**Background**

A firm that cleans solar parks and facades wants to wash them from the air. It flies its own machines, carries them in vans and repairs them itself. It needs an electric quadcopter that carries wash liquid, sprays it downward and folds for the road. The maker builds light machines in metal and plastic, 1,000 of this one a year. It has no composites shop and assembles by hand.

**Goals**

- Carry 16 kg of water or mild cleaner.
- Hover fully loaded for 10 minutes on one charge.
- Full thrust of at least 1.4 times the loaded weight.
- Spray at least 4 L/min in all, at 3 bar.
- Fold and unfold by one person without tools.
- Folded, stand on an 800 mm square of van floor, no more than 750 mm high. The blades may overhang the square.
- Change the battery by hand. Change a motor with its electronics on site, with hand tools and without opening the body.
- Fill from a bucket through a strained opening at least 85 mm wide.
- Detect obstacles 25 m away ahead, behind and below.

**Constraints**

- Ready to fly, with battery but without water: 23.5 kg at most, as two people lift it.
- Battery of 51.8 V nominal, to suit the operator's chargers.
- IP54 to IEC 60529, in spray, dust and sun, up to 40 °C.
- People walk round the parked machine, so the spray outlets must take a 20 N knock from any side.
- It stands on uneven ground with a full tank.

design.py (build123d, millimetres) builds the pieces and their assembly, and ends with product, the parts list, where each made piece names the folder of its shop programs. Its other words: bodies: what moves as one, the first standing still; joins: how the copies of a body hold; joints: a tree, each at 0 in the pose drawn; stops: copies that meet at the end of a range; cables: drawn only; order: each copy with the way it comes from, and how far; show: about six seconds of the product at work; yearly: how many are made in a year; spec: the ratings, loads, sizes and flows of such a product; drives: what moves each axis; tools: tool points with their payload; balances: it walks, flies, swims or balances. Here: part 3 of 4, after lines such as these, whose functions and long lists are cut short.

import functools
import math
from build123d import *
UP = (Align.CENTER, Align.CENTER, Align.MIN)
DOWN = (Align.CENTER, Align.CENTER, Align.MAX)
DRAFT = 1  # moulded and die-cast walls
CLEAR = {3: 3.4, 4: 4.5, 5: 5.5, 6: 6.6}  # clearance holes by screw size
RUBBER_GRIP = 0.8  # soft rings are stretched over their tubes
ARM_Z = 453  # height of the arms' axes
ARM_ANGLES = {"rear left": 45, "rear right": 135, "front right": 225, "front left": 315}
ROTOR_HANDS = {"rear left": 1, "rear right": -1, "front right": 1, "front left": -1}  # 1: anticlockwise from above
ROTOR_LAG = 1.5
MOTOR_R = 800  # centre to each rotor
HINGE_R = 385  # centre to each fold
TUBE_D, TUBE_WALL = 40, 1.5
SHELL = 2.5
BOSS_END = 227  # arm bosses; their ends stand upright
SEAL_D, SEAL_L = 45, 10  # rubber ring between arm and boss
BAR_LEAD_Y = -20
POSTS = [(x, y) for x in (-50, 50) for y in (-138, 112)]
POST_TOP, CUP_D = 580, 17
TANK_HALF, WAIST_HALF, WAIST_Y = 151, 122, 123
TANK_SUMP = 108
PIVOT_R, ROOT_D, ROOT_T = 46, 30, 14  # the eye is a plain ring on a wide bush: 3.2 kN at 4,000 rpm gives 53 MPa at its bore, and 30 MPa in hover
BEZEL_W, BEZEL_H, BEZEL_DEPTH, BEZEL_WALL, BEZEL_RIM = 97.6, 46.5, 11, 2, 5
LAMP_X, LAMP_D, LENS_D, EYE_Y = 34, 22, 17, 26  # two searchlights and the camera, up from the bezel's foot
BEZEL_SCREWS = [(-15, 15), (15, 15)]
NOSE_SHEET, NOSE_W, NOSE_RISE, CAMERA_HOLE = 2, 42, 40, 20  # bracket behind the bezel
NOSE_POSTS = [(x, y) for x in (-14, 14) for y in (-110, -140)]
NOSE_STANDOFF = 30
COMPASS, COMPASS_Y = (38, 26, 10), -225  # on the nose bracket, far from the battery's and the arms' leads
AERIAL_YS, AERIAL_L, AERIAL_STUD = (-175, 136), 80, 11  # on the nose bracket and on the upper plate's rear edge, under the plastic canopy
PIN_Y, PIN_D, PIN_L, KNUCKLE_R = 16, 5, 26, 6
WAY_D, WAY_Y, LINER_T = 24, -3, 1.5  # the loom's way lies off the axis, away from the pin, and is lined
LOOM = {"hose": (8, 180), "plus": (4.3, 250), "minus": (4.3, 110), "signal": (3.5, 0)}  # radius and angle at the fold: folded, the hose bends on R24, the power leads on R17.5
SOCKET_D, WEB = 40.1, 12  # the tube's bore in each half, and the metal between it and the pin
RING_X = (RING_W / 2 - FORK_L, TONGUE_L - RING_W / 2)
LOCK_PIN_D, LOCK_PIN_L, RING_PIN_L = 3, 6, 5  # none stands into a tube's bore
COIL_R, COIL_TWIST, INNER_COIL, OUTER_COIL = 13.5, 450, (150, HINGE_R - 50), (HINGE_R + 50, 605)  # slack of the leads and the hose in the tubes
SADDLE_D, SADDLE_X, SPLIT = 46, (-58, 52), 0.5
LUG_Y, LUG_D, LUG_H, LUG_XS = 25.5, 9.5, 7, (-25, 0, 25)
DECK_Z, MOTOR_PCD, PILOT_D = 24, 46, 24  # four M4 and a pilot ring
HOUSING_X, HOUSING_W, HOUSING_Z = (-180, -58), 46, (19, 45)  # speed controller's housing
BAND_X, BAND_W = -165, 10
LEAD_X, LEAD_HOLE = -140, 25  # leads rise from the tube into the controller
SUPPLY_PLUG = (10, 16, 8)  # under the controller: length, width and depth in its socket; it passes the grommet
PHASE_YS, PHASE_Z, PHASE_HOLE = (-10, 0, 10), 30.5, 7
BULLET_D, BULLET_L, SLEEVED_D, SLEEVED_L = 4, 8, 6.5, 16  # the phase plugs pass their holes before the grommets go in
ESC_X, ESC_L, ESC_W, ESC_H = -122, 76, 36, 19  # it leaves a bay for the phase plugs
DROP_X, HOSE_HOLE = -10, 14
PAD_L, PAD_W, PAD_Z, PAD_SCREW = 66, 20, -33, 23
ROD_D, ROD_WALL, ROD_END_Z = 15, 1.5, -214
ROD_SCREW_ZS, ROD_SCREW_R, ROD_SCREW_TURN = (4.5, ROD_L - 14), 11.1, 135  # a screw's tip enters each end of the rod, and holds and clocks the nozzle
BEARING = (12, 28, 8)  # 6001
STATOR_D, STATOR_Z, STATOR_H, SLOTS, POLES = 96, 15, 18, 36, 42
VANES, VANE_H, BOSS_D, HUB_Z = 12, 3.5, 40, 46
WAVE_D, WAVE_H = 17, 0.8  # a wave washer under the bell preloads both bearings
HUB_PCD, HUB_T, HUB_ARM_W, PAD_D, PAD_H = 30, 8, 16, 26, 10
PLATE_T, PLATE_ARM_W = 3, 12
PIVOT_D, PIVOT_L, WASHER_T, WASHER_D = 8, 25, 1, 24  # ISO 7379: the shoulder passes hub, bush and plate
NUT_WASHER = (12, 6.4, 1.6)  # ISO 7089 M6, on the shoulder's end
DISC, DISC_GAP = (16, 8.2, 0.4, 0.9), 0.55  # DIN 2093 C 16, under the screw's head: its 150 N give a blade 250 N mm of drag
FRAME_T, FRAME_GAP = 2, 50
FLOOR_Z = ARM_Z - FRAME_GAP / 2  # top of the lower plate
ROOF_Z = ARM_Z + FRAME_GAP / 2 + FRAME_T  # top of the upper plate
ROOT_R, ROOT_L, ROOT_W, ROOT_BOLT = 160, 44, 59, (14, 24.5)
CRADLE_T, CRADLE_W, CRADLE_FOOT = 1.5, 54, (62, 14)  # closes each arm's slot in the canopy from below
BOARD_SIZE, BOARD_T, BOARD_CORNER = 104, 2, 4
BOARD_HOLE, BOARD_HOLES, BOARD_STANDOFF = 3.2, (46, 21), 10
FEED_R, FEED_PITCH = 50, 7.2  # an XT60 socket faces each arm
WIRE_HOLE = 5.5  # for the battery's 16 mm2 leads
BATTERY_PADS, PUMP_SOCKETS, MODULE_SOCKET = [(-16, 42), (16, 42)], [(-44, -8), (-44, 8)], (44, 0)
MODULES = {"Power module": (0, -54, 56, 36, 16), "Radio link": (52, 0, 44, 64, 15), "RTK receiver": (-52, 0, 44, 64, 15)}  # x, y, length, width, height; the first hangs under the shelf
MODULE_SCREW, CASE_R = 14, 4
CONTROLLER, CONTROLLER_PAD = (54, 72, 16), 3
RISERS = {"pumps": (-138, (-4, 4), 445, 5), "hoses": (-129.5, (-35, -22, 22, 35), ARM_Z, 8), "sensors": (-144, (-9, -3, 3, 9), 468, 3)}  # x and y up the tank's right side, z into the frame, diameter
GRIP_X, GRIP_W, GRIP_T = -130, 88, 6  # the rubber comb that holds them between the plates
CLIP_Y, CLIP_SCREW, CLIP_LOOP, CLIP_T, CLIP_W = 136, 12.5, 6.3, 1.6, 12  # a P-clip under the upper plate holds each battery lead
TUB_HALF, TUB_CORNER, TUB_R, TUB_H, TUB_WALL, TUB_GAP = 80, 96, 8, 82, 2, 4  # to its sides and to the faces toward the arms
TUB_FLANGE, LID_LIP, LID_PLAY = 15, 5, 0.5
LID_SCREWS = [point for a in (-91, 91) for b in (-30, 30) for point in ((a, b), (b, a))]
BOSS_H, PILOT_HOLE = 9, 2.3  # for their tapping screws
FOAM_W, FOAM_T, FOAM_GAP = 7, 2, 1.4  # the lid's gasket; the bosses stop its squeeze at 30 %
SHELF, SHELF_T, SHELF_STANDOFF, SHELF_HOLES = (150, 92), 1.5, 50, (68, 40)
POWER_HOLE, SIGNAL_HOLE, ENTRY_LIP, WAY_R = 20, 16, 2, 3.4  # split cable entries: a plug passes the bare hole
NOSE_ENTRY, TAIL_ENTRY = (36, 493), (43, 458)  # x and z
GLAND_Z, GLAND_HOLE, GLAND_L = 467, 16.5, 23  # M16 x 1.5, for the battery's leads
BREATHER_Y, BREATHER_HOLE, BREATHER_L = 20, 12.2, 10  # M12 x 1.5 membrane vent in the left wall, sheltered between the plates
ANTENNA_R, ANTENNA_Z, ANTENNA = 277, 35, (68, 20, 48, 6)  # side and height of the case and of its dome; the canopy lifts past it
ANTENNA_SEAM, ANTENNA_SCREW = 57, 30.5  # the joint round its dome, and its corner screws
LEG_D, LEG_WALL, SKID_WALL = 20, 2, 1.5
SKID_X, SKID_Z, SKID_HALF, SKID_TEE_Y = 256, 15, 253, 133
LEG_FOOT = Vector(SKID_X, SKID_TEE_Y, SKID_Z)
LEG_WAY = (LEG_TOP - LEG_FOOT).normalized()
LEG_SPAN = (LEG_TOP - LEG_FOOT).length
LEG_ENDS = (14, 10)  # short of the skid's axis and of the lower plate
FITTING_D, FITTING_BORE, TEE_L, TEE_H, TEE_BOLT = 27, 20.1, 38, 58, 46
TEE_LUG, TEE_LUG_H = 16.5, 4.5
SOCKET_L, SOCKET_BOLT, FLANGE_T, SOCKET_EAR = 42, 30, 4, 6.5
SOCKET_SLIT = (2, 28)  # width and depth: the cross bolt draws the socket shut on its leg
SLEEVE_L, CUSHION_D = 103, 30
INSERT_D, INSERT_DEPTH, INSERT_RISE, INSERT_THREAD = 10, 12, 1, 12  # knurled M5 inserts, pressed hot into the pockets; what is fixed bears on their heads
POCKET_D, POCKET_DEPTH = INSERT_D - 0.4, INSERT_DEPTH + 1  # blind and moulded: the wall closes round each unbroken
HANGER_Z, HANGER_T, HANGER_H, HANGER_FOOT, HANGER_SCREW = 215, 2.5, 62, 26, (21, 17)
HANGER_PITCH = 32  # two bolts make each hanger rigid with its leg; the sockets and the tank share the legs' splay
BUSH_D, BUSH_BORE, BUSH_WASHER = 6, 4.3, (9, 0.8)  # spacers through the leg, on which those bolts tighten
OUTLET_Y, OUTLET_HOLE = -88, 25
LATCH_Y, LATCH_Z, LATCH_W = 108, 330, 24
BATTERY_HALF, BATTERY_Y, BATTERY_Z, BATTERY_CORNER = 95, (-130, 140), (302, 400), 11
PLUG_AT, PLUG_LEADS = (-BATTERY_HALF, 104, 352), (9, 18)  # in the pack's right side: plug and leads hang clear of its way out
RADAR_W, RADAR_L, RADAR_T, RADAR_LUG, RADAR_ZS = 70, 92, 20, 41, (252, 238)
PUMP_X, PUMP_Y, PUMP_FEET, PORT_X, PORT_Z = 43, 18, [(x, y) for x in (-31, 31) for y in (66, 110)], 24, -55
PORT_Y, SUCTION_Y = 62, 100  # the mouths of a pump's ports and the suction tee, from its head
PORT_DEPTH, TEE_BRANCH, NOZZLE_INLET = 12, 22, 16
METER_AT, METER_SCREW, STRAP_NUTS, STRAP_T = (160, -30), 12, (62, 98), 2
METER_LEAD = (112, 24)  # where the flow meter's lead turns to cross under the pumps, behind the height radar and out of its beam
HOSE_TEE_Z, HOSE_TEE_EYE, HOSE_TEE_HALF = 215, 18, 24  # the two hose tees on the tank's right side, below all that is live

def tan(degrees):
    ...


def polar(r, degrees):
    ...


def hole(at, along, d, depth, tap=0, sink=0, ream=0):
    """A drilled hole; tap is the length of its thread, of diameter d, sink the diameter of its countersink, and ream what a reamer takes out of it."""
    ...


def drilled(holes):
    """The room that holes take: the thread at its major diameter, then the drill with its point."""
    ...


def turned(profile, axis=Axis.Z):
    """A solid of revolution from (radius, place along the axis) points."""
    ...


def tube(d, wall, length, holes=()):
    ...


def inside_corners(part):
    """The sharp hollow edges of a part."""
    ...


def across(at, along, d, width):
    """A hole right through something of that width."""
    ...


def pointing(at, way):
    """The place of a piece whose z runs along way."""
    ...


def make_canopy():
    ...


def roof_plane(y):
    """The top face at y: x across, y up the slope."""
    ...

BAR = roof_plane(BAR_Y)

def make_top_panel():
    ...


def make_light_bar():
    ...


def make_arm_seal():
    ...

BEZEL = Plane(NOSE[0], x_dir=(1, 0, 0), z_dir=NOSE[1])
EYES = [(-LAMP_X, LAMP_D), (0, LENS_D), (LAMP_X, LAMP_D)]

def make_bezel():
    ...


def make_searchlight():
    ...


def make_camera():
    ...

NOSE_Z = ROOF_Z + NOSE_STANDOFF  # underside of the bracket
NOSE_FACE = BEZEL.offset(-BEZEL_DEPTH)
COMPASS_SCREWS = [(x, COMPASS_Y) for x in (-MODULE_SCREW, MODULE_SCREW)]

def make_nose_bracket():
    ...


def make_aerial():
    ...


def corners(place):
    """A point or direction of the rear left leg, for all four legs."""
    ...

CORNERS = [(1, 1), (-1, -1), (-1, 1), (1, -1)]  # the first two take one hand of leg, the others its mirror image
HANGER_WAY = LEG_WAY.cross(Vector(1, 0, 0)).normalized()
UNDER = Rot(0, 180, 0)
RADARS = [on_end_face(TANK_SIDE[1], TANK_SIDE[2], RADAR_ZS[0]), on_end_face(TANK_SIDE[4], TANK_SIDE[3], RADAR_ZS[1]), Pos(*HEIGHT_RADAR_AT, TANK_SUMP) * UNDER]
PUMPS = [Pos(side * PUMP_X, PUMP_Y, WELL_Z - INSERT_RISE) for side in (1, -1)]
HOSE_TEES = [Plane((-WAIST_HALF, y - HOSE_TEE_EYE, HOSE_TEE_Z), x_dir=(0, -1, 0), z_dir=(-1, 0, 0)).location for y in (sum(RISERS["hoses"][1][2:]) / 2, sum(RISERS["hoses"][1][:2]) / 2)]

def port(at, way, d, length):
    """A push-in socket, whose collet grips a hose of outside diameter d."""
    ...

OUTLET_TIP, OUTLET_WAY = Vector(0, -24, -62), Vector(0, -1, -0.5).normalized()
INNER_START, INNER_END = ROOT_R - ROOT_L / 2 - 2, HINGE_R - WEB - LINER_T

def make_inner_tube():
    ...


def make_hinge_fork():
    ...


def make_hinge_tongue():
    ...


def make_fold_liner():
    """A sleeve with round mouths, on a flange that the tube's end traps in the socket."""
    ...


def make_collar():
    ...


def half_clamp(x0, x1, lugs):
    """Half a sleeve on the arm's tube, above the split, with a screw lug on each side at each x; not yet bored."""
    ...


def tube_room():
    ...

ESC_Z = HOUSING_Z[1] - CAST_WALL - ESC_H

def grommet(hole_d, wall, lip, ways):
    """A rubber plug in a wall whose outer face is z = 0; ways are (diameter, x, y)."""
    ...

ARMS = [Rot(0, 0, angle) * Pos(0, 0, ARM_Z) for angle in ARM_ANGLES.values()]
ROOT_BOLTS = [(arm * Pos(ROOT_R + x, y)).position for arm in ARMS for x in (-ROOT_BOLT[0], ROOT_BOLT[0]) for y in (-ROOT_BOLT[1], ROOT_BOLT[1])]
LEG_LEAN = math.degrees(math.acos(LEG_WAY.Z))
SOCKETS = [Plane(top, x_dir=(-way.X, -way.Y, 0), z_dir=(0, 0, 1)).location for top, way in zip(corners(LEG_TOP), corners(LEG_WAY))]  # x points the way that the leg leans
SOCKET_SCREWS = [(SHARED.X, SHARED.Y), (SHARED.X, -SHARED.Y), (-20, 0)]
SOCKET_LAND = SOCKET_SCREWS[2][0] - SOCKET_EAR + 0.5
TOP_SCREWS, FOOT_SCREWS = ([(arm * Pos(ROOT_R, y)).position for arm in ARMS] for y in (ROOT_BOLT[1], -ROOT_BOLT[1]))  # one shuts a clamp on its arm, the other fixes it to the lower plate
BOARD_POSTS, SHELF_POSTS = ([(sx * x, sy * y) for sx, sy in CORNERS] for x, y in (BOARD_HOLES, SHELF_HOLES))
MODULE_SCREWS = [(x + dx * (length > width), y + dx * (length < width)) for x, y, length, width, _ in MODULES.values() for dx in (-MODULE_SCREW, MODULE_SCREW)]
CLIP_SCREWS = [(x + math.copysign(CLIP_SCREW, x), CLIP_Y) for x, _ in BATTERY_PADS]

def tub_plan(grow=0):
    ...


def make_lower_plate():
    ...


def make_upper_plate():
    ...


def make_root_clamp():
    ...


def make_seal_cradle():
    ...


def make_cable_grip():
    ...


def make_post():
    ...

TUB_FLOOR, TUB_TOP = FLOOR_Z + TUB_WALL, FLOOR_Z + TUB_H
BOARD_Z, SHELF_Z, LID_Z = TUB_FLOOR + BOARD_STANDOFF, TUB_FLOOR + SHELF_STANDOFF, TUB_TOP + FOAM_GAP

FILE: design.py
ROOT_LOOM = {line: polar(r, angle + COIL_TWIST) for line, (r, angle) in LOOM.items()}  # y and z of each line at both ends of an arm


def on_tub(turn, across, z, half=TUB_HALF):
    """A place on the outside of the tub's wall that faces that way: z points out of it, y up."""
    out, along = Vector(*polar(1, turn)), Vector(*polar(1, turn + 90))
    return Plane(out * (half + (z - FLOOR_Z) * tan(DRAFT)) + along * across + Vector(0, 0, z), x_dir=along, z_dir=out - Vector(0, 0, tan(DRAFT))).location


def signal_ways(count):
    return [(3, *polar(WAY_R, 180 / count + k * 360 / count)) for k in range(count)]


# Cable entries: hole, ways (diameter, x, y), places
ENTRIES = {"Arm entry": (POWER_HOLE, [(5, *ROOT_LOOM["plus"]), (5, *ROOT_LOOM["minus"]), (2.5, *ROOT_LOOM["signal"])], [on_tub(turn, 0, ARM_Z, TUB_CORNER) for turn in ARM_ANGLES.values()]),
           "Pump entry": (POWER_HOLE, [(5, -y, 0) for y in RISERS["pumps"][1]], [on_tub(180, 0, RISERS["pumps"][2])]),
           "Four-way entry": (SIGNAL_HOLE, signal_ways(4), [on_tub(180, 0, RISERS["sensors"][2]), on_tub(270, *NOSE_ENTRY)]),
           "Three-way entry": (SIGNAL_HOLE, signal_ways(3), [on_tub(270, -NOSE_ENTRY[0], NOSE_ENTRY[1])]),
           "Two-way entry": (SIGNAL_HOLE, [(3, x, 0) for x in (-WAY_R, WAY_R)], [on_tub(90, -TAIL_ENTRY[0], TAIL_ENTRY[1])])}
GLANDS = [on_tub(90, -x, GLAND_Z) for x, _ in BATTERY_PADS]
BREATHER = on_tub(0, BREATHER_Y, ARM_Z)
TUB_HOLES = [hole(place.position, -Plane(place).z_dir, d, TUB_WALL + 1) for d, _, places in [*ENTRIES.values(), (GLAND_HOLE, [], GLANDS), (BREATHER_HOLE, [], [BREATHER])] for place in places]


def tub_room():
    """What the mould's core forms: the inside, and the screws' pilot holes."""
    with BuildPart() as room:
        extrude(Plane.XY.offset(TUB_FLOOR) * tub_plan(TUB_WALL * (tan(DRAFT) - 1)), amount=TUB_H, taper=-DRAFT)
        fillet(room.edges().group_by(Axis.Z)[0], 1)
        with Locations(*[(x, y, LID_Z) for x, y in LID_SCREWS]):
            Cone(PILOT_HOLE / 2 - 0.05, PILOT_HOLE / 2 + 0.05, BOSS_H - 0.8, align=DOWN)
    return room.part


def tub_moulding():
    with BuildPart() as tub:
        extrude(Plane.XY.offset(FLOOR_Z) * tub_plan(), amount=TUB_H, taper=-DRAFT)
        fillet(tub.edges().group_by(Axis.Z)[0], TUB_WALL + 1)
        extrude(Plane.XY.offset(TUB_TOP) * tub_plan(TUB_FLANGE), amount=-TUB_WALL)
        with Locations(*[(x, y, LID_Z) for x, y in LID_SCREWS]):
            Cone(2.6, 2.8, BOSS_H + 0.6, align=DOWN)
        add(tub_room(), mode=Mode.SUBTRACT)
        with Locations(*[(x, y, FLOOR_Z) for x, y in BOARD_POSTS + SHELF_POSTS]):
            Cylinder(CLEAR[3] / 2, TUB_WALL, align=UP, mode=Mode.SUBTRACT)
    return tub.part


def make_tub():
    with BuildPart() as tub:
        add(tub_moulding())
        add(drilled(TUB_HOLES), mode=Mode.SUBTRACT)
    return tub.part


def lid_room():
    with BuildPart() as room:
        extrude(tub_plan(TUB_FLANGE + LID_PLAY), amount=-LID_LIP, taper=-DRAFT)
        fillet(room.edges().group_by(Axis.Z)[-1], 0.6)
    return room.part


def make_tub_lid():
    """Its lip laps the tub's flange and sheds water."""
    with BuildPart() as lid:
        extrude(Plane.XY.offset(TUB_WALL) * tub_plan(TUB_FLANGE + LID_PLAY + TUB_WALL), amount=-TUB_WALL - LID_LIP, taper=-DRAFT)
        fillet(lid.edges().group_by(Axis.Z)[-1], TUB_WALL + 0.6)
        add(lid_room(), mode=Mode.SUBTRACT)
        with Locations(*LID_SCREWS):
            Cylinder(CLEAR[3] / 2, TUB_WALL, align=UP, mode=Mode.SUBTRACT)
    return lid.part


def make_tub_gasket():
    with BuildPart() as gasket:
        with BuildSketch():
            add(tub_plan(FOAM_W))
            add(tub_plan(), mode=Mode.SUBTRACT)
        extrude(amount=FOAM_T)
    return gasket.part


def shelf_outline():
    """Cables pass in front of it and behind it."""
    x, y, length, width, _ = MODULES["Power module"]
    with BuildSketch() as plan:
        Rectangle(*SHELF)
        with Locations((x, y)):
            Rectangle(length - 12, width - 12)
        fillet(plan.vertices(), 4)
        with Locations(*SHELF_POSTS, *MODULE_SCREWS):
            Circle(CLEAR[3] / 2, mode=Mode.SUBTRACT)
    return plan.sketch


def make_shelf():
    with BuildPart() as shelf:
        extrude(shelf_outline(), amount=SHELF_T)
    return shelf.part


def make_entry(name):
    hole_d, ways, _ = ENTRIES[name]
    return grommet(hole_d, TUB_WALL, ENTRY_LIP, ways)


def make_gland():
    """Body, sealing ring and dome nut as one, shut on an 8 mm lead."""
    with BuildPart() as gland:
        add(hexagon(19, 15, 8))
        add(turned([(4, -7.5), (8, -7.5), (8, 0), (9, 0), (9, 17), (6, GLAND_L), (4, GLAND_L)]))
    return gland.part


def make_breather():
    """Air passes its membrane and leaves by the windows under its cap. Body, O-ring, membrane and cap as one."""
    with BuildPart() as breather:
        add(hexagon(16, 3, 8))
        add(turned([(4, -BREATHER_L), (6, -BREATHER_L), (6, 0), (7.5, 0), (7.5, 5.5), (7, 6), (0, 6), (0, 3), (4, 3)]))
        with Locations((0, 0, 4)):
            Box(16, 6, 1, mode=Mode.SUBTRACT)
    return breather.part


def make_lead_clip():
    """Band and lining as one, simplified; the lead runs along y."""
    with BuildPart() as clip:
        with BuildSketch(Plane.XZ):
            with Locations((0, CLIP_LOOP)):
                Circle(CLIP_LOOP)
            Rectangle(CLIP_SCREW + CLIP_W / 2, CLIP_T, align=(Align.MIN, Align.MIN))
            with Locations((0, CLIP_LOOP)):
                Circle(4, mode=Mode.SUBTRACT)
        extrude(amount=CLIP_W / 2, both=True)
        with Locations((CLIP_SCREW, 0)):
            Cylinder(2.65, CLIP_T, align=UP, mode=Mode.SUBTRACT)
    return clip.part


def make_distribution_board():
    with BuildPart() as board:
        with BuildSketch():
            RectangleRounded(BOARD_SIZE, BOARD_SIZE, BOARD_CORNER)
            with Locations(*BOARD_POSTS):
                Circle(BOARD_HOLE / 2, mode=Mode.SUBTRACT)
            with Locations(*BATTERY_PADS):
                Circle(WIRE_HOLE / 2, mode=Mode.SUBTRACT)
        extrude(amount=BOARD_T)
    return board.part


def cased_module(length, width, high, screws=True):
    """A cased board with a row of sockets in each end and two tapped holes in its floor."""
    with BuildPart() as case:
        with BuildSketch():
            RectangleRounded(length, width, CASE_R)
        extrude(amount=high)
        chamfer(case.edges().group_by(Axis.Z)[-1], 1)
        with Locations(*[(0, side * width / 2, high / 2) for side in (1, -1)]):
            Box(length - 14, 5, 6, mode=Mode.SUBTRACT)
        if screws:
            with Locations(*[(d * (length > width), d * (length < width)) for d in (-MODULE_SCREW, MODULE_SCREW)]):
                Cylinder(1.5, 8, align=UP, mode=Mode.SUBTRACT)
    return case.part

def make_flight_controller():
    return cased_module(*CONTROLLER, screws=False)


def make_power_module():
    return cased_module(*MODULES["Power module"][2:])


def make_radio_link():
    return cased_module(*MODULES["Radio link"][2:])


def make_rtk_receiver():
    return cased_module(*MODULES["RTK receiver"][2:])


def make_compass():
    return cased_module(*COMPASS)


def make_damping_pad():
    """Filled gel of 1.5 W/m K, self-adhesive on both faces: it also leads the flight controller's heat into the shelf."""
    with BuildPart() as pad:
        with BuildSketch():
            RectangleRounded(*CONTROLLER[:2], CASE_R)
        extrude(amount=CONTROLLER_PAD)
    return pad.part


def make_hose_tee():
    """Push-in tee for 8 mm hose, in the form of a Y: its stem toward -y, both branches toward +y, its eye on the z axis."""
    pitch = RISERS["hoses"][1][1] - RISERS["hoses"][1][0]
    middle = Vector(-HOSE_TEE_EYE, 0, -RISERS["hoses"][0] - WAIST_HALF)
    with BuildPart() as tee:
        with BuildSketch(Plane(middle, x_dir=(1, 0, 0), z_dir=(0, -1, 0))):
            SlotCenterToCenter(pitch, 13)
        extrude(amount=6, both=True)
        with BuildSketch(Plane.XY.offset(INSERT_RISE)):
            SlotCenterPoint((-HOSE_TEE_EYE / 2, 0), (0, 0), 12)
            Circle(CLEAR[5] / 2, mode=Mode.SUBTRACT)
        extrude(amount=3)
        for x, way in ((0, -1), (-pitch / 2, 1), (pitch / 2, 1)):
            add(port(middle + (x, 0, 0), (0, way, 0), 8, HOSE_TEE_HALF))
            with Locations(pointing(middle + (x, 0, 0), (0, way, 0))):
                Cylinder(2.5, HOSE_TEE_HALF, align=UP, mode=Mode.SUBTRACT)
        with Locations(middle):
            Box(pitch + 6, 6, 6, mode=Mode.SUBTRACT)
    return tee.part


def make_antenna_stand():
    with BuildPart() as stand:
        add(half_clamp(-BAND_W / 2, BAND_W / 2, [0]))
        with BuildSketch(Plane.XY.offset(ANTENNA_Z)):
            Rectangle(3, 2 * LUG_Y)
            with Locations((0, -LUG_Y), (0, LUG_Y)):
                Circle(4.2)
        extrude(amount=SPLIT - ANTENNA_Z, taper=-0.6)
        add(tube_room(), mode=Mode.SUBTRACT)
        with Locations((0, -LUG_Y, SPLIT), (0, LUG_Y, SPLIT)):
            Cone(CLEAR[4] / 2 + 0.3, CLEAR[4] / 2 - 0.05, ANTENNA_Z - SPLIT, align=UP, mode=Mode.SUBTRACT)
    return stand.part


def make_antenna():
    side, high, dome, rise = ANTENNA
    with BuildPart() as case:
        with BuildSketch():
            RectangleRounded(side, side, 3, rotation=45)
        extrude(amount=high)
        chamfer(case.edges().group_by(Axis.Z)[-1], 1)
        with BuildSketch(Plane.XY.offset(high)):
            RectangleRounded(dome + 4, dome + 4, 7, rotation=45)
        extrude(amount=rise, taper=25)
        with BuildSketch(Plane.XY.offset(high)):  # the joint round the dome, and the corner screws' seats
            RectangleRounded(ANTENNA_SEAM + 1, ANTENNA_SEAM + 1, 6.5, rotation=45)
            RectangleRounded(ANTENNA_SEAM - 1, ANTENNA_SEAM - 1, 5.5, rotation=45, mode=Mode.SUBTRACT)
            with PolarLocations(ANTENNA_SCREW * math.sqrt(2), 4):
                Circle(2)
        extrude(amount=-1, mode=Mode.SUBTRACT)
        with Locations((0, 0, high - 1)):
            with PolarLocations(ANTENNA_SCREW * math.sqrt(2), 4):
                Cylinder(1.6, 0.8, align=UP)
        with Locations((0, -LUG_Y), (0, LUG_Y)):
            Cylinder(2, 10, align=UP, mode=Mode.SUBTRACT)
    return case.part


# ---------------------------------------------------------------- landing gear

SOCKET_AXIS = Vector(math.sin(math.radians(LEG_LEAN)), 0, -LEG_WAY.Z)
SOCKET_HOLES = [hole((x, y, 0), (0, 0, -1), CLEAR[4], FLANGE_T + 0.5) for x, y in SOCKET_SCREWS] + [across(SOCKET_AXIS * SOCKET_BOLT, (0, 1, 0), CLEAR[4], FITTING_D + 1)]
SOCKET_HOLES += [hole(SOCKET_AXIS * SOCKET_L, -SOCKET_AXIS, FITTING_BORE, SOCKET_L - LEG_ENDS[1], ream=0.1)]


def socket_casting():
    with BuildPart() as socket:
        with Locations(pointing((0, 0, 0), SOCKET_AXIS)):
            with Locations((0, 0, -8)):
                Cone(FITTING_D / 2 + 0.4, FITTING_D / 2 - 0.2, SOCKET_L + 8, align=UP)
        split(bisect_by=Plane.XY, keep=Keep.BOTTOM)
        for depth in (0, FLANGE_T / LEG_WAY.Z):  # the flange, drafted about the leg's axis
            with BuildSketch(Plane(SOCKET_AXIS * depth)):
                with Locations(*SOCKET_SCREWS):
                    Circle(SOCKET_EAR - depth * tan(2 * DRAFT))
                Circle(FITTING_D / 2 + 3 - depth * tan(2 * DRAFT))
                make_hull()
        loft()
        split(bisect_by=Plane((SOCKET_LAND, 0, 0), z_dir=(1, 0, tan(LEG_LEAN + DRAFT))))  # a land for the gate
        fillet(inside_corners(socket.part), 1.2)
        with Locations(pointing(SOCKET_AXIS * LEG_ENDS[1], SOCKET_AXIS)):
            Cone(LEG_D / 2 - 1.3, LEG_D / 2 - 0.3, SOCKET_L - LEG_ENDS[1], align=UP, mode=Mode.SUBTRACT)
            Cone(LEG_D / 2 - 0.6, LEG_D / 2 - 1.3, 20, align=DOWN, mode=Mode.SUBTRACT)
        with BuildSketch(Plane(SOCKET_AXIS * (SOCKET_L - SOCKET_SLIT[1]), x_dir=(0, 1, 0), z_dir=SOCKET_AXIS)):
            Rectangle(SOCKET_SLIT[0], FITTING_D + 2)
        extrude(amount=SOCKET_SLIT[1], taper=-DRAFT, mode=Mode.SUBTRACT)
    return socket.part


def make_leg_socket():
    with BuildPart() as socket:
        add(socket_casting())
        add(drilled(SOCKET_HOLES), mode=Mode.SUBTRACT)
    return socket.part


TEE_NORMAL = LEG_WAY.cross(Vector(0, -1, 0)).normalized()  # square to the plane of a leg and its skid
SOCKET_WAY = Plane(SOCKETS[0]).y_dir
LEG = Plane(LEG_FOOT + LEG_WAY * LEG_ENDS[0], x_dir=TEE_NORMAL, z_dir=LEG_WAY)
LEG_L = LEG_SPAN - sum(LEG_ENDS)
# Bolts through the rear left leg: place on its axis, direction, hole
LEG_BOLTS = [(LEG_FOOT + LEG_WAY * ((HANGER_Z - SKID_Z) / LEG_WAY.Z + side * HANGER_PITCH / 2), HANGER_WAY, BUSH_D + 0.1) for side in (1, -1)]
LEG_BOLTS.append((LEG_FOOT + LEG_WAY * (LEG_SPAN - SOCKET_BOLT), SOCKET_WAY, CLEAR[4]))


def leg_holes(hand):
    return [across(LEG.to_local_coords(at), (hand * way.dot(LEG.x_dir), way.dot(LEG.y_dir), 0), d, LEG_D) for at, way, d in LEG_BOLTS]


def make_leg_a():
    return tube(LEG_D, LEG_WALL, LEG_L, leg_holes(1))


def make_leg_b():
    return tube(LEG_D, LEG_WALL, LEG_L, leg_holes(-1))


TEE_AXIS = Vector(math.sqrt(1 - LEG_WAY.Y ** 2), LEG_WAY.Y, 0)  # the leg, in a tee whose skid runs along y
TEE_ACROSS = Vector(-TEE_AXIS.Y, TEE_AXIS.X, 0)
TEE_LUGS = [TEE_AXIS * TEE_BOLT + TEE_ACROSS * (side * TEE_LUG) for side in (1, -1)]


def tee_bores():
    """The room of the skid, and of the leg down to its stop."""
    with BuildPart() as leg:
        with Locations(pointing(TEE_AXIS * (LEG_ENDS[0] - 1), TEE_AXIS)):
            Cylinder(LEG_D / 2, 2 * TEE_H, align=UP)
        split(bisect_by=Plane(TEE_AXIS * (LEG_ENDS[0] - 0.2), z_dir=TEE_AXIS - Vector(0, 0, tan(DRAFT))))
        with Locations(pointing((0, 0, 0), TEE_AXIS)):
            Cylinder(LEG_D / 2 - 1, TEE_H, align=UP)
    return [leg.part, pointing((0, -TEE_L, 0), (0, 1, 0)) * Solid.make_cylinder(LEG_D / 2, 2 * TEE_L)]


def make_tee_half_a():
    with BuildPart() as half:
        Cylinder(FITTING_D / 2, TEE_L, rotation=(90, 0, 0))
        for way in (1, -1):
            split(bisect_by=Plane((0, way * TEE_L / 2, SPLIT), z_dir=(0, way, tan(DRAFT))), keep=Keep.BOTTOM)
        with Locations(pointing((0, 0, 0), TEE_AXIS)):
            Cylinder(FITTING_D / 2 - 0.2, TEE_H, align=UP)
        split(bisect_by=Plane(TEE_AXIS * TEE_H, z_dir=TEE_AXIS + Vector(0, 0, tan(DRAFT))), keep=Keep.BOTTOM)
        split(bisect_by=Plane.XY.offset(SPLIT))
        with BuildSketch(Plane(TEE_AXIS * TEE_BOLT + Vector(0, 0, SPLIT), x_dir=TEE_ACROSS, z_dir=(0, 0, 1))):
            SlotCenterToCenter(2 * TEE_LUG, 8.5)
        extrude(amount=TEE_LUG_H, taper=DRAFT)
        with Locations((0, 0, FITTING_D / 2 + 0.2)):  # a seat for the skid's bolt
            Cone(4.7, 4.5, 2.5, align=DOWN)
        add(tee_bores(), mode=Mode.SUBTRACT)
        for at, z, size in [(lug, SPLIT + TEE_LUG_H, 3) for lug in TEE_LUGS] + [(Vector(), FITTING_D / 2 + 0.2, 4)]:
            with Locations((at.X, at.Y, z)):
                Cone(CLEAR[size] / 2, CLEAR[size] / 2 + 0.08, TEE_LUG_H, align=DOWN, mode=Mode.SUBTRACT)
    return half.part


def make_tee_half_b():
    with BuildPart() as half:
        add(mirror(make_tee_half_a(), Plane.XZ, mode=Mode.PRIVATE))
    return half.part


SKID_HOLES = [across((0, 0, SKID_HALF + y), (1, 0, 0), CLEAR[4], LEG_D) for y in (-SKID_TEE_Y, SKID_TEE_Y)]


def make_skid():
    return tube(LEG_D, SKID_WALL, 2 * SKID_HALF, SKID_HOLES)


def make_skid_sleeve():
    with BuildPart() as sleeve:
        Cylinder(CUSHION_D / 2, SLEEVE_L)
        fillet(sleeve.edges().filter_by(GeomType.CIRCLE), 2.5)
        Cylinder((LEG_D - RUBBER_GRIP) / 2, SLEEVE_L, mode=Mode.SUBTRACT)
    return sleeve.part


# ---------------------------------------------------------------- standard parts

STANDOFF_THREADS = {10: 5, 30: 8, 50: 8}  # depth from each end, by length
HEADS = {"ISO4762": {3: (5.5, 3, 2.5), 4: (7, 4, 3), 5: (8.5, 5, 4)}, "ISO7380": {3: (5.7, 1.65, 2), 4: (7.6, 2.2, 2.5), 5: (9.5, 2.75, 3)}}  # diameter, height, key


@functools.cache
def make_screw(standard, d, length):
    head, high, key = HEADS[standard][d]
    crown = [(head / 2, high - 0.1 * d), (head / 2 - 0.1 * d, high)] if standard == "ISO4762" else [(head / 2, 0.15 * high), (0.4 * head, 0.65 * high), (0.62 * key, high)]
    with BuildPart() as screw:
        add(turned([(0, -length), (0.39 * d, -length), (d / 2, 0.12 * d - length), (d / 2, 0), (head / 2, 0), *crown, (0, high)]))
        with BuildSketch(Plane.XY.offset(high)):
            RegularPolygon(key / 2, 6, major_radius=False)
        extrude(amount=-0.55 * high, mode=Mode.SUBTRACT)
    return screw.part


def make_tapping_screw():
    return turned([(0, -9.5), (0.3, -9.5), (1.45, -7.2), (1.45, 0), (2.75, 0), (2.75, 1.4), (1.8, 2.4), (0, 2.4)])


@functools.cache
def hexagon(flats, high, bore, collar=0):
    with BuildPart() as nut:
        with BuildSketch():
            RegularPolygon(flats / 2, 6, major_radius=False)
        extrude(amount=high)
        if collar:
            Cylinder(0.46 * flats, collar, align=UP)
        Cylinder(bore / 2, max(high, collar), align=UP, mode=Mode.SUBTRACT)
    return nut.part


def make_lock_nut(d):
    return hexagon(*{3: (5.5, 2.4, 3, 4), 4: (7, 3.2, 4, 5), 5: (8, 4.7, 5, 6.2), 6: (10, 5.2, 6, 7)}[d])


def make_standoff(length):
    with BuildPart() as standoff:
        Cylinder(0.59 * 5.5, length, align=UP)
        chamfer(standoff.edges().filter_by(GeomType.CIRCLE), 0.08 * 5.5)
        with BuildSketch():
            RegularPolygon(5.5 / 2, 6, major_radius=False, rotation=30)
        extrude(amount=length, mode=Mode.INTERSECT)
        with Locations((0, 0, 0), (0, 0, length - STANDOFF_THREADS[length])):
            Cylinder(1.5, STANDOFF_THREADS[length], align=UP, mode=Mode.SUBTRACT)
    return standoff.part


def make_leg_bush():
    return tube(BUSH_D, (BUSH_D - BUSH_BORE) / 2, LEG_D)


def make_washer():
    return tube(BUSH_WASHER[0], (BUSH_WASHER[0] - BUSH_BORE) / 2, BUSH_WASHER[1])


def make_tank_insert():
    """Its knurl, as wide as its head, is left smooth at the root."""
    floor, root = INSERT_RISE - INSERT_THREAD, POCKET_D / 2 + 0.03
    return turned([(0, -INSERT_DEPTH), (root, -INSERT_DEPTH), (root, 0), (INSERT_D / 2, 0), (INSERT_D / 2, INSERT_RISE), (2.5, INSERT_RISE), (2.5, floor), (0, floor)])


def make_hinge_pin():
    return turned([(1.5, 0), (PIN_D / 2 - 0.15, 0), (PIN_D / 2, 1.3), (PIN_D / 2, PIN_L - 1.3), (PIN_D / 2 - 0.15, PIN_L), (1.5, PIN_L)])


def make_lock_pin(length=LOCK_PIN_L):
    with BuildPart() as pin:
        Cylinder(LOCK_PIN_D / 2, length, align=DOWN)
        Cylinder(LOCK_PIN_D / 2 - 0.6, length, align=DOWN, mode=Mode.SUBTRACT)
    return pin.part


def make_pivot_screw():
    with BuildPart() as screw:
        add(turned([(0, -11), (2.4, -11), (3, -10.4), (3, -2.6), (2.29, -2.6), (2.29, 0), (PIVOT_D / 2, 0), (PIVOT_D / 2, PIVOT_L), (6.5, PIVOT_L), (6.5, PIVOT_L + 5.5), (0, PIVOT_L + 5.5)]))
        with BuildSketch(Plane.XY.offset(PIVOT_L + 5.5)):
            RegularPolygon(2, 6, major_radius=False)
        extrude(amount=-3.3, mode=Mode.SUBTRACT)
    return screw.part


def make_pivot_spring():
    """Drawn unloaded, into the screw's head that presses it."""
    outside, bore, t, free = DISC
    return turned([(outside / 2, 0), (outside / 2, t), (bore / 2, free), (bore / 2, free - t)])


def make_pivot_washer():
    return tube(NUT_WASHER[0], (NUT_WASHER[0] - NUT_WASHER[1]) / 2, NUT_WASHER[2])


def make_wave_washer():
    """The room that its waves take as fitted."""
    return tube(WAVE_D, (WAVE_D - BEARING[0] - 0.2) / 2, WAVE_H)


def make_blade_washer():
    return tube(WASHER_D, (WASHER_D - PIVOT_D - 0.2) / 2, WASHER_T)


def make_inner_ring():
    return tube(17.1, 2.55, BEARING[2])


def make_outer_ring():
    return tube(BEARING[1], 5.2, BEARING[2])


def make_shaft_circlip():
    with BuildPart() as clip:
        with BuildSketch():
            with Locations((0, 0.36)):
                Circle(7.2)
            with Locations((-3.35, -6), (3.35, -6)):
                Circle(2)
            Circle(5.75, mode=Mode.SUBTRACT)
            Rectangle(3.3, 12, align=(Align.CENTER, Align.MAX), mode=Mode.SUBTRACT)
        extrude(amount=1)
    return clip.part


def make_bore_circlip():
    with BuildPart() as clip:
        with BuildSketch():
            Circle(14.7)
            with Locations((0, -0.58)):
                Circle(12.4, mode=Mode.SUBTRACT)
            with Locations((-4.7, -11.2), (4.7, -11.2)):
                Circle(2.2)
            Rectangle(5.4, 20, align=(Align.CENTER, Align.MAX), mode=Mode.SUBTRACT)
        extrude(amount=1.2)
    return clip.part


def make_skid_plug():
    bore = LEG_D / 2 - SKID_WALL + 0.05
    return turned([(0, 3), (LEG_D / 2 - 1, 3), (LEG_D / 2, 2), (LEG_D / 2, 0), (bore, 0), (bore, -10), (bore - 1, -11), (bore - 2.4, -11), (bore - 2.4, 0), (0, 0)])


def make_plunger_body():
    with BuildPart() as body:
        add(hexagon(13, 6, 5.06))
        Cylinder(5, 17, align=DOWN)
        Cylinder(2.53, 17, align=DOWN, mode=Mode.SUBTRACT)
    return body.part


def make_plunger_knob():
    return turned([(0, -22), (2.1, -22), (2.5, -21.6), (2.5, 6.3), (6.5, 6.3), (6.8, 13), (10.5, 18), (10.5, 21), (7, 25), (0, 26.3)])


# ---------------------------------------------------------------- where the copies stand

def spot(place, x=0, y=0, z=0):
    return (place * Pos(x, y, z)).position


ALONG = Rot(0, 90, 0)  # lays z along an arm, with -x on top
OVER = Rot(180, 0, 0)
HANDS = list(ROTOR_HANDS.values())
HINGES = [arm * Pos(HINGE_R, 0) for arm in ARMS]
RINGS = [hinge * Pos(x, 0) * ALONG for hinge in HINGES for x in RING_X]
MOUNTS = [arm * Pos(MOTOR_R, 0) for arm in ARMS]
MOTORS = [mount * Pos(0, 0, DECK_Z) for mount in MOUNTS]
ROTORS = [motor * Rot(0, 0, -hand * ROTOR_LAG) for motor, hand in zip(MOTORS, HANDS)]
HUBS = [rotor * Pos(0, 0, HUB_Z) for rotor in ROTORS]
PIVOTS = [hub * Rot(0, 0, turn) * Pos(PIVOT_R, 0, PAD_H + WASHER_T + ROOT_T / 2) for hub in HUBS for turn in (0, 120, 240)]
PLATE_Z = ROOT_T / 2 + WASHER_T  # the hub plate's underside, above the middle of a blade's root
PLATE_TOP = PLATE_Z + PLATE_T
DROPS = [mount * Pos(DROP_X, 0, PAD_Z) * OVER for mount in MOUNTS]
ROD_ENDS = [mount * Pos(DROP_X, 0, ROD_END_Z) for mount in MOUNTS]
NOZZLES = [Pos(end.position) * Rot(0, 0, 180 * (end.position.X < 0)) for end in ROD_ENDS]
ARM_ENDS = [mount * Pos(SADDLE_X[1], 0) * ALONG for mount in MOUNTS]
ANTENNA_AT = ARMS[2] * Pos(ANTENNA_R, 0)
ROD_SCREWS = [nozzle * pointing((-ROD_SCREW_R, 0, z), (-1, 0, 0)) for nozzle in NOZZLES for z in ROD_SCREW_ZS]
LINERS = [hinge * Pos(way * (WEB + LINER_T), 0) * Rot(0, -90 * way, 0) for hinge in HINGES for way in (-1, 1)]
PHASE_GROMMETS = [mount * Pos(HOUSING_X[1], y, SPLIT) * Rot(0, -1.5 * DRAFT, 0) * pointing((0, 0, PHASE_Z - SPLIT), (1, 0, 0)) for mount in MOUNTS for y in PHASE_YS]
CLAMPS = [arm * Pos(ROOT_R, 0) * side for arm in ARMS for side in (OVER, Pos())]
AERIALS = [Pos(0, y, z) for y, z in zip(AERIAL_YS, (NOSE_Z + NOSE_SHEET, ROOF_Z))]
PLUG = Pos(*PLUG_AT) * Rot(0, 0, 90)
SHELF_TOP = SHELF_Z + SHELF_T
UNDER_FLOOR, UNDER_ROOF = FLOOR_Z - FRAME_T, ROOF_Z - FRAME_T
SHARED_BOLTS = [p for p in ROOT_BOLTS if any((spot(place, x, y, ARM_Z - UNDER_FLOOR) - p).length < 1 for place in SOCKETS for x, y in SOCKET_SCREWS)]
CRADLE_BOLTS = [p for p in ROOT_BOLTS if math.hypot(p.X, p.Y) > ROOT_R + ROOT_BOLT[0]]
PLAIN_BOLTS = [p for p in ROOT_BOLTS if p not in SHARED_BOLTS + CRADLE_BOLTS]
LEGS = [Plane(origin, x_dir=across_leg * sx * sy, z_dir=way).location for origin, across_leg, way, (sx, sy) in zip(corners(LEG.origin), corners(LEG.x_dir), corners(LEG_WAY), CORNERS)]
TEES = [Plane(foot, x_dir=(way.X, 0, way.Z), z_dir=Vector(way.X, 0, way.Z).cross(Vector(0, sy, 0))).location for foot, way, (_, sy) in zip(corners(LEG_FOOT), corners(LEG_WAY), CORNERS)]
SKIDS = [Plane((side * SKID_X, -SKID_HALF, SKID_Z), x_dir=(side * TEE_NORMAL.X, 0, TEE_NORMAL.Z), z_dir=(0, 1, 0)).location for side in (1, -1)]
SKID_ENDS = [pointing((sx * SKID_X, sy * SKID_HALF, SKID_Z), (0, sy, 0)) for sx, sy in CORNERS]
METER = Pos(*METER_AT, TANK_SUMP - INSERT_RISE - STRAP_T)
OUTLET = Pos(0, OUTLET_Y, TANK_SUMP)
SUCTION_TEE = PUMPS[0] * Pos(PORT_X, SUCTION_Y, PORT_Z)
LATCH = pointing((BATTERY_HALF + 18.5, LATCH_Y, LATCH_Z), (1, 0, 0))
EYE_PLACES = [BEZEL.location * Pos(x, EYE_Y) for x, _ in EYES]
TANK_SCREWS = {"hanger": HANGER_T, "pump": 3, "strap": STRAP_T, "tee": 3}  # the thickness that each kind holds


def bolt_ends(at, way, head, nut):
    """Places of the head and the nut of a bolt through each leg."""
    pairs = list(zip(corners(at), corners(way)))
    return [pointing(p + w * head, w) for p, w in pairs], [pointing(p - w * nut, -w) for p, w in pairs]


TEE_BOLTS, TEE_NUTS = ([tee * Pos(lug) * side * Pos(0, 0, SPLIT + TEE_LUG_H) for tee in TEES for lug in TEE_LUGS] for side in (Pos(), OVER))
HANGER_BOLTS, HANGER_NUTS = (upper + lower for upper, lower in zip(*[bolt_ends(at, way, LEG_D / 2, LEG_D / 2 + HANGER_T) for at, way, _ in LEG_BOLTS[:2]]))
TOP_BOLTS, TOP_NUTS = bolt_ends(*LEG_BOLTS[2][:2], FITTING_D / 2, FITTING_D / 2)
SKID_BOLTS, SKID_NUTS = bolt_ends(LEG_FOOT, TEE_NORMAL, FITTING_D / 2 + 0.2, FITTING_D / 2 + 0.2)


# ---------------------------------------------------------------- cables and hoses

def stretches(d, *corners):
    """(body, point, direction) along straight stretches between (body, point) corners, rounded at a little over three diameters."""
    bodies, points = [body for body, _ in corners], [Vector(point) for _, point in corners]
    ways = [(b - a).normalized() for a, b in zip(points, points[1:])]
    through = [(bodies[0], points[0], ways[0])]
    for body, point, before, after in zip(bodies[1:], points[1:], ways, ways[1:]):
        back = max(3.1 * d * tan(before.get_angle(after) / 2), 1.5)
        through += [(body, point - before * back, before), (body, point + after * back, after)]
    return through + [(bodies[-1], points[-1], ways[-1])]


def cable(d, finish, through):
    return {"d": d, "finish": finish, "through": [[body, [round(v, 2) for v in point], [round(v, 3) for v in way]] for body, point, way in through]}


def run(d, finish, *corners):
    return cable(d, finish, stretches(d, *corners))


def coil(body, arm, span, r, angle, twist, steps=12):
    """A line that leaves its place in the loom, winds along the tube's wall and comes back."""
    def ease(u):
        return u * u * (3 - 2 * u)

    def at(u):
        return spot(arm, span[0] + (span[1] - span[0]) * u, *polar(r + (COIL_R - r) * ease(min(1, 3 * u, 3 - 3 * u)), angle + twist * ease(u)))

    return [(body, at(n / steps), (at(n / steps + 0.001) - at(n / steps - 0.001)).normalized()) for n in range(steps + 1)]


def fixed(*points):
    return [("frame", point) for point in points]


def through(entry, n, k, outside=14, inside=14):
    """The corners before and behind way k of the nth cable entry of that kind."""
    _, ways, places = ENTRIES[entry]
    return [spot(places[n], *ways[k][1:], z) for z in (outside, -inside)]


FEED_Z = BOARD_Z + BOARD_T + 4  # the leads at the board's sockets
PORT_ROW, PORT_LEVEL = CONTROLLER[1] / 2 - 2.5, SHELF_TOP + CONTROLLER_PAD + CONTROLLER[2] / 2  # y and z of the flight controller's sockets
UNDER_SHELF = SHELF_Z - 6.2  # cables pass here, above the capacitors
HOSE_LANES = (TUB_HALF + 8, TUB_HALF + 17)  # round the tub to the left arms, and straight to the right ones


def to_controller(x, reach):
    """Into the flight controller's rear row of sockets from y = reach, or into its front row if that is negative."""
    return [(x, reach, PORT_LEVEL), (x, math.copysign(PORT_ROW, reach), PORT_LEVEL)]


def to_module(name, across, reach):
    x, _, _, width, high = MODULES[name]
    return [(x + across, y, SHELF_TOP + high / 2) for y in (reach, math.copysign(width / 2 - 2.5, reach))]


def riser(kind, lane):
    """Up the tank's right side and in through the cable grip."""
    x, _, z, _ = RISERS[kind]
    return [(x, lane, 330), (x - 28, lane, 400), (x - 28, lane, z)]


def arm_cables(k, name):
    """Power, signal and hose from the frame through the fold; phases and the lamp's lead from the speed controller."""
    arm = ARMS[k]

    def inner(*points):
        return fixed(*[spot(arm, *p) for p in points])

    def outer(*points):
        return [(f"{name} arm", spot(arm, *p)) for p in points]

    def through_arm(d, finish, line, start, end):
        """The coils before and behind the fold give the 57 mm that the hose takes in folding."""
        (r, angle), place = LOOM[line], ROOT_LOOM[line]
        before = stretches(d, *start, *inner((INNER_COIL[0], *place)))
        behind = stretches(d, *outer((OUTER_COIL[1], *place), *end))
        return cable(d, finish, before[:-1] + coil("frame", arm, INNER_COIL, r, angle + COIL_TWIST, -COIL_TWIST) + coil(f"{name} arm", arm, OUTER_COIL, r, angle, COIL_TWIST) + behind[1:])

    rise, drop, left, rear = MOTOR_R + LEAD_X, MOTOR_R + DROP_X, math.copysign(1, spot(arm, 1).X), math.copysign(1, spot(arm, 1).Y)
    plug_z, cables = ESC_Z - SUPPLY_PLUG[2], []
    for line, finish in (("plus", "red rubber"), ("minus", "black rubber")):
        y, z = ROOT_LOOM[line]
        start = inner(*[(FEED_R + x, math.copysign(FEED_PITCH / 2, y), FEED_Z - ARM_Z) for x in (0, 22)], (TUB_CORNER - 9, y, z))
        cables.append(through_arm(5, finish, line, start, [(rise, y, z), (rise, y, plug_z)]))
    y, z = ROOT_LOOM["signal"]
    start = fixed(*to_controller(18 * left, 52 * rear)[::-1], (36 * left, 54 * rear, SHELF_Z)) + inner((70, y, z))
    cables.append(through_arm(2.5, "grey rubber", "signal", start, [(rise - 3, y, z), (rise - 3, y, plug_z)]))
    (x, lanes, *_), (y, z), lane = RISERS["hoses"], ROOT_LOOM["hose"], HOSE_LANES[left < 0]
    side, low = rear * lanes[3 if left < 0 else 2], FLOOR_Z + 12
    round_tub = [(-lane, rear * 62, low), (-62, rear * lane, low)] if left > 0 else [(-lane, rear * 70, low + 3)]
    start = fixed((x, side, HOSE_TEE_Z + HOSE_TEE_HALF), *riser("hoses", side), (-lane, side, ARM_Z), *round_tub, (left * lane, rear * lane, ARM_Z + z))
    cables.append(through_arm(8, "clear", "hose", start, [(rise + 20, y, z), (drop - 60, 0, 7), (drop, 0, 7), (drop, 0, ROD_END_Z + NOZZLE_INLET)]))
    cables.append(run(2.5, "black rubber", *outer((rise + 3, 0, plug_z), (rise + 3, 0, 7), (rise + 25, 0, 7), (rise + 55, 0, 13), (MOTOR_R + SADDLE_X[1] - 1, 0, 13))))
    phase_x = MOTOR_R + ESC_X + ESC_L / 2 + SLEEVED_L
    return cables + [run(4.5, "black rubber", *outer((phase_x, y, PHASE_Z), (MOTOR_R - 49, y, PHASE_Z), (MOTOR_R - 40, y, DECK_Z + STATOR_Z - 2))) for y in PHASE_YS]


def battery_cables():
    """Each lead is held by a gland and a clip, and hangs to the plug beside the pack's way out; the fuel gauge's lead runs with them."""
    (plug_x, plug_y, plug_z), clip_z, cables = PLUG_AT, UNDER_ROOF - CLIP_LOOP, []
    for (x, y), gland, out, back, finish in zip(BATTERY_PADS, GLANDS, PLUG_LEADS, (172, 182), ("red rubber", "black rubber")):
        cables.append(run(8, finish, *fixed((x, y, BOARD_Z + BOARD_T), (x, y, GLAND_Z + 0.5), spot(gland, z=GLAND_L + 4), (x, CLIP_Y - CLIP_W, clip_z), (x, back, clip_z),
                                            (plug_x - out, back, 415), (plug_x - out, plug_y + 46, plug_z), (plug_x - out, plug_y + 20, plug_z))))
    x, z, (outside, inside) = plug_x - sum(PLUG_LEADS) / 2, plug_z + 9, through("Two-way entry", 0, 1, 78)
    return cables + [run(3, "grey rubber", *fixed((x, plug_y + 20, z), (x, plug_y + 34, z), (x, outside.Y, 408), outside, inside, (inside.X, 70, PORT_LEVEL), *to_controller(10, 70)))]


def avionics_cables():
    (x, y), (_, power_y, _, power_w, power_h) = MODULE_SOCKET, MODULES["Power module"]
    power_y, power_z = power_y + power_w / 2 - 2.5, SHELF_Z - power_h / 2
    cables = [run(4, "red rubber", *fixed((x, y, FEED_Z), (x + 22, y, FEED_Z), (x + 22, y, power_z), (16, -12, power_z), (16, power_y, power_z))),
              run(3, "black rubber", *fixed((6, power_y, power_z), (6, 58, UNDER_SHELF), *to_controller(6, 58)))]
    cables += [run(3, "grey rubber", *fixed(*to_module(name, -8 * side, 62)[::-1], *to_controller(14 * side, 62))) for name, side in (("Radio link", 1), ("RTK receiver", -1))]
    front, rear = (spot(place, z=-AERIAL_STUD) for place in AERIALS)
    cables.append(run(3, "black rubber", *fixed(rear, rear - (0, 0, 19), (46, 130, 450), *through("Two-way entry", 0, 0, 30), *to_module("Radio link", 4, 62))))
    left, camera, right = ([spot(place, z=-BEZEL_RIM - depth), spot(place, z=-45)] for place, depth in zip(EYE_PLACES[::-1], (14, 20, 14)))
    bar = [roof_plane(BAR_LEAD_Y).origin, (0, BAR_LEAD_Y, 590), (33, -112, 535)]
    compass = [(-6, COMPASS_Y + y, NOSE_Z + NOSE_SHEET + COMPASS[2] / 2) for y in (COMPASS[1] / 2 - 2.5, 26)] + [(-34, -180, 522)]
    antenna = [spot(ANTENNA_AT, *p) for p in ((-18, -23, ANTENNA_Z), (-18, -23, -30.5), (-45, -15, -31), (-61, -15, -31), (-77, -31, -31), (-77, -31, 6), (-92, -18, 36))]
    nose = [([*camera, (30, -200, 534)], "Four-way entry", 1, 0, 22, to_module("Radio link", 2, -46)),
            (bar, "Four-way entry", 1, 1, 30, to_controller(6, -60)),
            (left, "Four-way entry", 1, 2, 44, to_controller(10, -56)),
            ([front, front - (0, 0, 14), (38, -152, 488)], "Four-way entry", 1, 3, 40, to_module("Radio link", -8, -46)),
            (compass, "Three-way entry", 0, 0, 26, to_controller(-6, -60)),
            (antenna, "Three-way entry", 0, 1, 32, to_module("RTK receiver", 4, -46)),
            (right, "Three-way entry", 0, 2, 44, to_controller(-10, -56))]
    return cables + [run(3, "black rubber", *fixed(*start, *through(entry, n, k, outside), *end)) for start, entry, n, k, outside, end in nose]

def tank_cables():
    """The pumps' and the sensors' leads."""
    cables, (x, lanes, z, d) = [], RISERS["pumps"]
    for k, (pump, lane, (socket_x, socket_y)) in enumerate(zip(PUMPS, lanes, PUMP_SOCKETS)):
        start = spot(pump, 0, 12, -63)
        cables.append(run(d, "black rubber", *fixed(start, (start.X, start.Y, 64), (x, lane, 64), *riser("pumps", lane), *through("Pump entry", 0, k, inside=10), (socket_x - 14, socket_y, z), (socket_x, socket_y, z))))
    (front, rear, under), (x, lanes, z, d) = RADARS, RISERS["sensors"]
    meter, (turn_x, cross_y) = spot(METER, -20, 0, -14), METER_LEAD
    sensors = [[spot(front, 0, -RADAR_L / 2, 9), spot(front, 0, -RADAR_L / 2 - 14, 9), (0, -146, 100), (x, -115, 100)],
               [spot(under, RADAR_W / 2, 7, 14), (x, -45, 90)],
               [meter, (turn_x, meter.Y, meter.Z), (turn_x, cross_y, meter.Z), (x, cross_y, meter.Z)],
               [spot(rear, 0, -RADAR_L / 2, 9), spot(rear, 0, -RADAR_L / 2 - 14, 9), (-100, 200, 136), (x, 110, 108)]]
    for k, (start, lane, way) in enumerate(zip(sensors, lanes, (0, 3, 2, 1))):
        socket = 2 - 4 * k
        cables.append(run(d, "light grey rubber", *fixed(*start, (x, lane, Vector(start[-1]).Z), *riser("sensors", lane), (GRIP_X + 14, lane, z), *through("Four-way entry", 0, way, 10, 10),
                                                         (-50, 0.6 * lane, UNDER_SHELF), (socket, 0.6 * lane, UNDER_SHELF), (socket, 58, UNDER_SHELF), *to_controller(socket, 58))))
    return cables


def tank_hoses():
    inlet, tee = spot(PUMPS[1], PORT_X, PORT_Y, PORT_Z), SUCTION_TEE.position
    tip, meter = OUTLET.position + OUTLET_TIP, spot(METER, z=-15)
    hoses = [run(12, "clear", *fixed(tip, tip + OUTLET_WAY * 58, (meter.X, -120, meter.Z), (meter.X, meter.Y - 37, meter.Z))),
             run(12, "clear", *fixed((meter.X, meter.Y + 37, meter.Z), (meter.X, tee.Y, tee.Z), (tee.X + 28, tee.Y, tee.Z))),
             run(12, "clear", *fixed((tee.X - 28, tee.Y, tee.Z), (inlet.X, tee.Y, tee.Z), inlet))]
    (left, right), x = (spot(pump, -PORT_X, PORT_Y, PORT_Z) for pump in PUMPS), RISERS["hoses"][0]
    starts = [[right, right + (0, 28, 0), (x, right.Y + 28, 98)], [left, left + (0, 9, 0), left + (0, 50, -26), (x, left.Y + 50, 78)]]
    for start, place in zip(starts, HOSE_TEES):
        y = place.position.Y + HOSE_TEE_EYE
        hoses.append(run(8, "clear", *fixed(*start, (x, y, start[-1][2]), (x, y, HOSE_TEE_Z - HOSE_TEE_HALF))))
    return hoses


if __name__ == "__main__":
    def copies(piece, places):
        return [place * piece for place in places]

    def cap_screws(d, length, places):
        return copies(make_screw("ISO4762", d, length), places)

    def button_screws(d, length, places):
        return copies(make_screw("ISO7380", d, length), places)

    def from_below(points, z):
        return [Pos(x, y, z) * OVER for x, y, *_ in points]

    def from_above(points, z):
        return [Pos(x, y, z) for x, y, *_ in points]

    def entries(name):
        return copies(make_entry(name), ENTRIES[name][2])

    assembly = Compound(children=[
        Pos(0, 0, UNDER_FLOOR) * make_lower_plate(),  # Lower plate-1
        Pos(0, 0, UNDER_ROOF) * make_upper_plate(),  # Upper plate-1
        *copies(make_root_clamp(), CLAMPS),  # Root clamp
        *copies(make_lock_pin(), [clamp * Pos(x, 0, FRAME_GAP / 2 + FRAME_T) for clamp in CLAMPS for x in (-ROOT_BOLT[0], ROOT_BOLT[0])]),  # Root dowel
        *cap_screws(4, 35, from_above(TOP_SCREWS, UNDER_ROOF) + from_below(FOOT_SCREWS, UNDER_FLOOR)),  # Clamp screw
        *copies(make_lock_pin(), [arm * Pos(ROOT_R, 0, TUBE_D / 2 - TUBE_WALL + LOCK_PIN_L) for arm in ARMS]),  # Root pin
        *cap_screws(4, 60, from_below(PLAIN_BOLTS, UNDER_FLOOR)),  # Root bolt
        *cap_screws(4, 65, from_below(SHARED_BOLTS, UNDER_FLOOR - FLANGE_T) + from_below(CRADLE_BOLTS, UNDER_FLOOR - CRADLE_T)),  # Long root bolt
        *copies(make_lock_nut(4), from_above(ROOT_BOLTS, ROOF_Z)),  # Root nut
        *copies(make_seal_cradle(), ARMS),  # Seal cradle
        Pos(GRIP_X, 0, ARM_Z) * Rot(90, 90, 0) * make_cable_grip(),  # Cable grip-1
        *copies(make_post(), from_above(POSTS, ROOF_Z)),  # Post
        *cap_screws(4, 10, from_below(POSTS, UNDER_ROOF)),  # Post screw
        make_canopy(),  # Canopy-1
        *button_screws(4, 10, from_above(POSTS, POST_TOP + SHELL)),  # Canopy screw
        make_top_panel(),  # Top panel-1
        BAR.location * make_light_bar(),  # Light bar-1
        *copies(make_arm_seal(), [arm * Pos(BOSS_END - SEAL_L + 1, 0) * ALONG for arm in ARMS]),  # Arm seal
        BEZEL.location * make_bezel(),  # Nose bezel-1
        *copies(make_searchlight(), EYE_PLACES[::2]),  # Searchlight
        EYE_PLACES[1] * make_camera(),  # Camera-1
        make_nose_bracket(),  # Nose bracket-1
        *copies(make_tapping_screw(), [NOSE_FACE.location * Pos(x, y, -NOSE_SHEET) * OVER for x, y in BEZEL_SCREWS]),  # Bezel screw
        *copies(make_standoff(NOSE_STANDOFF), from_above(NOSE_POSTS, ROOF_Z)),  # Nose standoff
        *cap_screws(3, 8, from_below(NOSE_POSTS, UNDER_ROOF) + from_above(NOSE_POSTS, NOSE_Z + NOSE_SHEET)),  # Nose screw
        Pos(0, COMPASS_Y, NOSE_Z + NOSE_SHEET) * make_compass(),  # Compass-1
        *cap_screws(3, 8, from_below(COMPASS_SCREWS, NOSE_Z)),  # Compass screw
        *copies(make_aerial(), AERIALS),  # Aerial
        *copies(hexagon(10, 3, 6), [aerial * OVER * Pos(0, 0, t) for aerial, t in zip(AERIALS, (NOSE_SHEET, FRAME_T))]),  # Aerial nut
        make_tub(),  # Tub-1
        Pos(0, 0, TUB_TOP) * make_tub_gasket(),  # Tub gasket-1
        Pos(0, 0, LID_Z) * make_tub_lid(),  # Tub lid-1
        *copies(make_tapping_screw(), from_above(LID_SCREWS, LID_Z + TUB_WALL)),  # Lid screw
        *cap_screws(3, 8, from_below(BOARD_POSTS + SHELF_POSTS, UNDER_FLOOR)),  # Tub screw
        *entries("Arm entry"),  # Arm entry
        *entries("Pump entry"),  # Pump entry
        *entries("Four-way entry"),  # Four-way entry
        *entries("Three-way entry"),  # Three-way entry
        *entries("Two-way entry"),  # Two-way entry
        *copies(make_gland(), GLANDS),  # Lead gland
        *copies(hexagon(22, 5, 16), [gland * OVER * Pos(0, 0, TUB_WALL) for gland in GLANDS]),  # Gland locknut
        BREATHER * make_breather(),  # Breather-1
        BREATHER * OVER * Pos(0, 0, TUB_WALL) * hexagon(17, 5, 12),  # Breather locknut-1
        *copies(make_lead_clip(), [Pos(x, CLIP_Y, UNDER_ROOF) * (OVER if x > 0 else UNDER) for x, _ in BATTERY_PADS]),  # Lead clip
        *cap_screws(5, 12, from_below(CLIP_SCREWS, UNDER_ROOF - CLIP_T)),  # Clip screw
        *copies(make_lock_nut(5), from_above(CLIP_SCREWS, ROOF_Z)),  # Clip nut
        Pos(0, 0, BOARD_Z) * make_distribution_board(),  # Distribution board-1
        *copies(make_standoff(BOARD_STANDOFF), from_above(BOARD_POSTS, TUB_FLOOR)),  # Board standoff
        *cap_screws(3, 6, from_above(BOARD_POSTS, BOARD_Z + BOARD_T)),  # Board screw
        Pos(0, 0, SHELF_Z) * make_shelf(),  # Shelf-1
        *copies(make_standoff(SHELF_STANDOFF), from_above(SHELF_POSTS, TUB_FLOOR)),  # Shelf standoff
        *cap_screws(3, 6, from_above(SHELF_POSTS, SHELF_TOP)),  # Shelf screw
        Pos(0, 0, SHELF_TOP) * make_damping_pad(),  # Damping pad-1
        Pos(0, 0, SHELF_TOP + CONTROLLER_PAD) * make_flight_controller(),  # Flight controller-1
        Pos(*MODULES["Power module"][:2], SHELF_Z) * OVER * make_power_module(),  # Power module-1
        Pos(*MODULES["Radio link"][:2], SHELF_TOP) * make_radio_link(),  # Radio link-1
        Pos(*MODULES["RTK receiver"][:2], SHELF_TOP) * make_rtk_receiver(),  # RTK receiver-1
        *cap_screws(3, 8, from_above(MODULE_SCREWS[:2], SHELF_TOP) + from_below(MODULE_SCREWS[2:], SHELF_Z)),  # Module screw
        ANTENNA_AT * make_antenna_stand(),  # Antenna stand-1
        ANTENNA_AT * Pos(0, 0, ANTENNA_Z) * make_antenna(),  # Antenna-1
        *cap_screws(4, 50, [ANTENNA_AT * OVER * Pos(0, y, SPLIT + LUG_H) for y in (-LUG_Y, LUG_Y)]),  # Antenna screw

        *copies(make_inner_tube(), [arm * Pos(INNER_START, 0) * ALONG for arm in ARMS]),  # Inner tube
        *copies(make_hinge_fork(), HINGES),  # Hinge fork
        *copies(make_hinge_tongue(), HINGES),  # Hinge tongue
        *copies(make_hinge_pin(), [hinge * Pos(0, PIN_Y, -PIN_L / 2) for hinge in HINGES]),  # Hinge pin
        *copies(make_fold_liner(), LINERS),  # Fold liner
        *copies(make_collar(), [hinge * ALONG for hinge in HINGES]),  # Lock collar
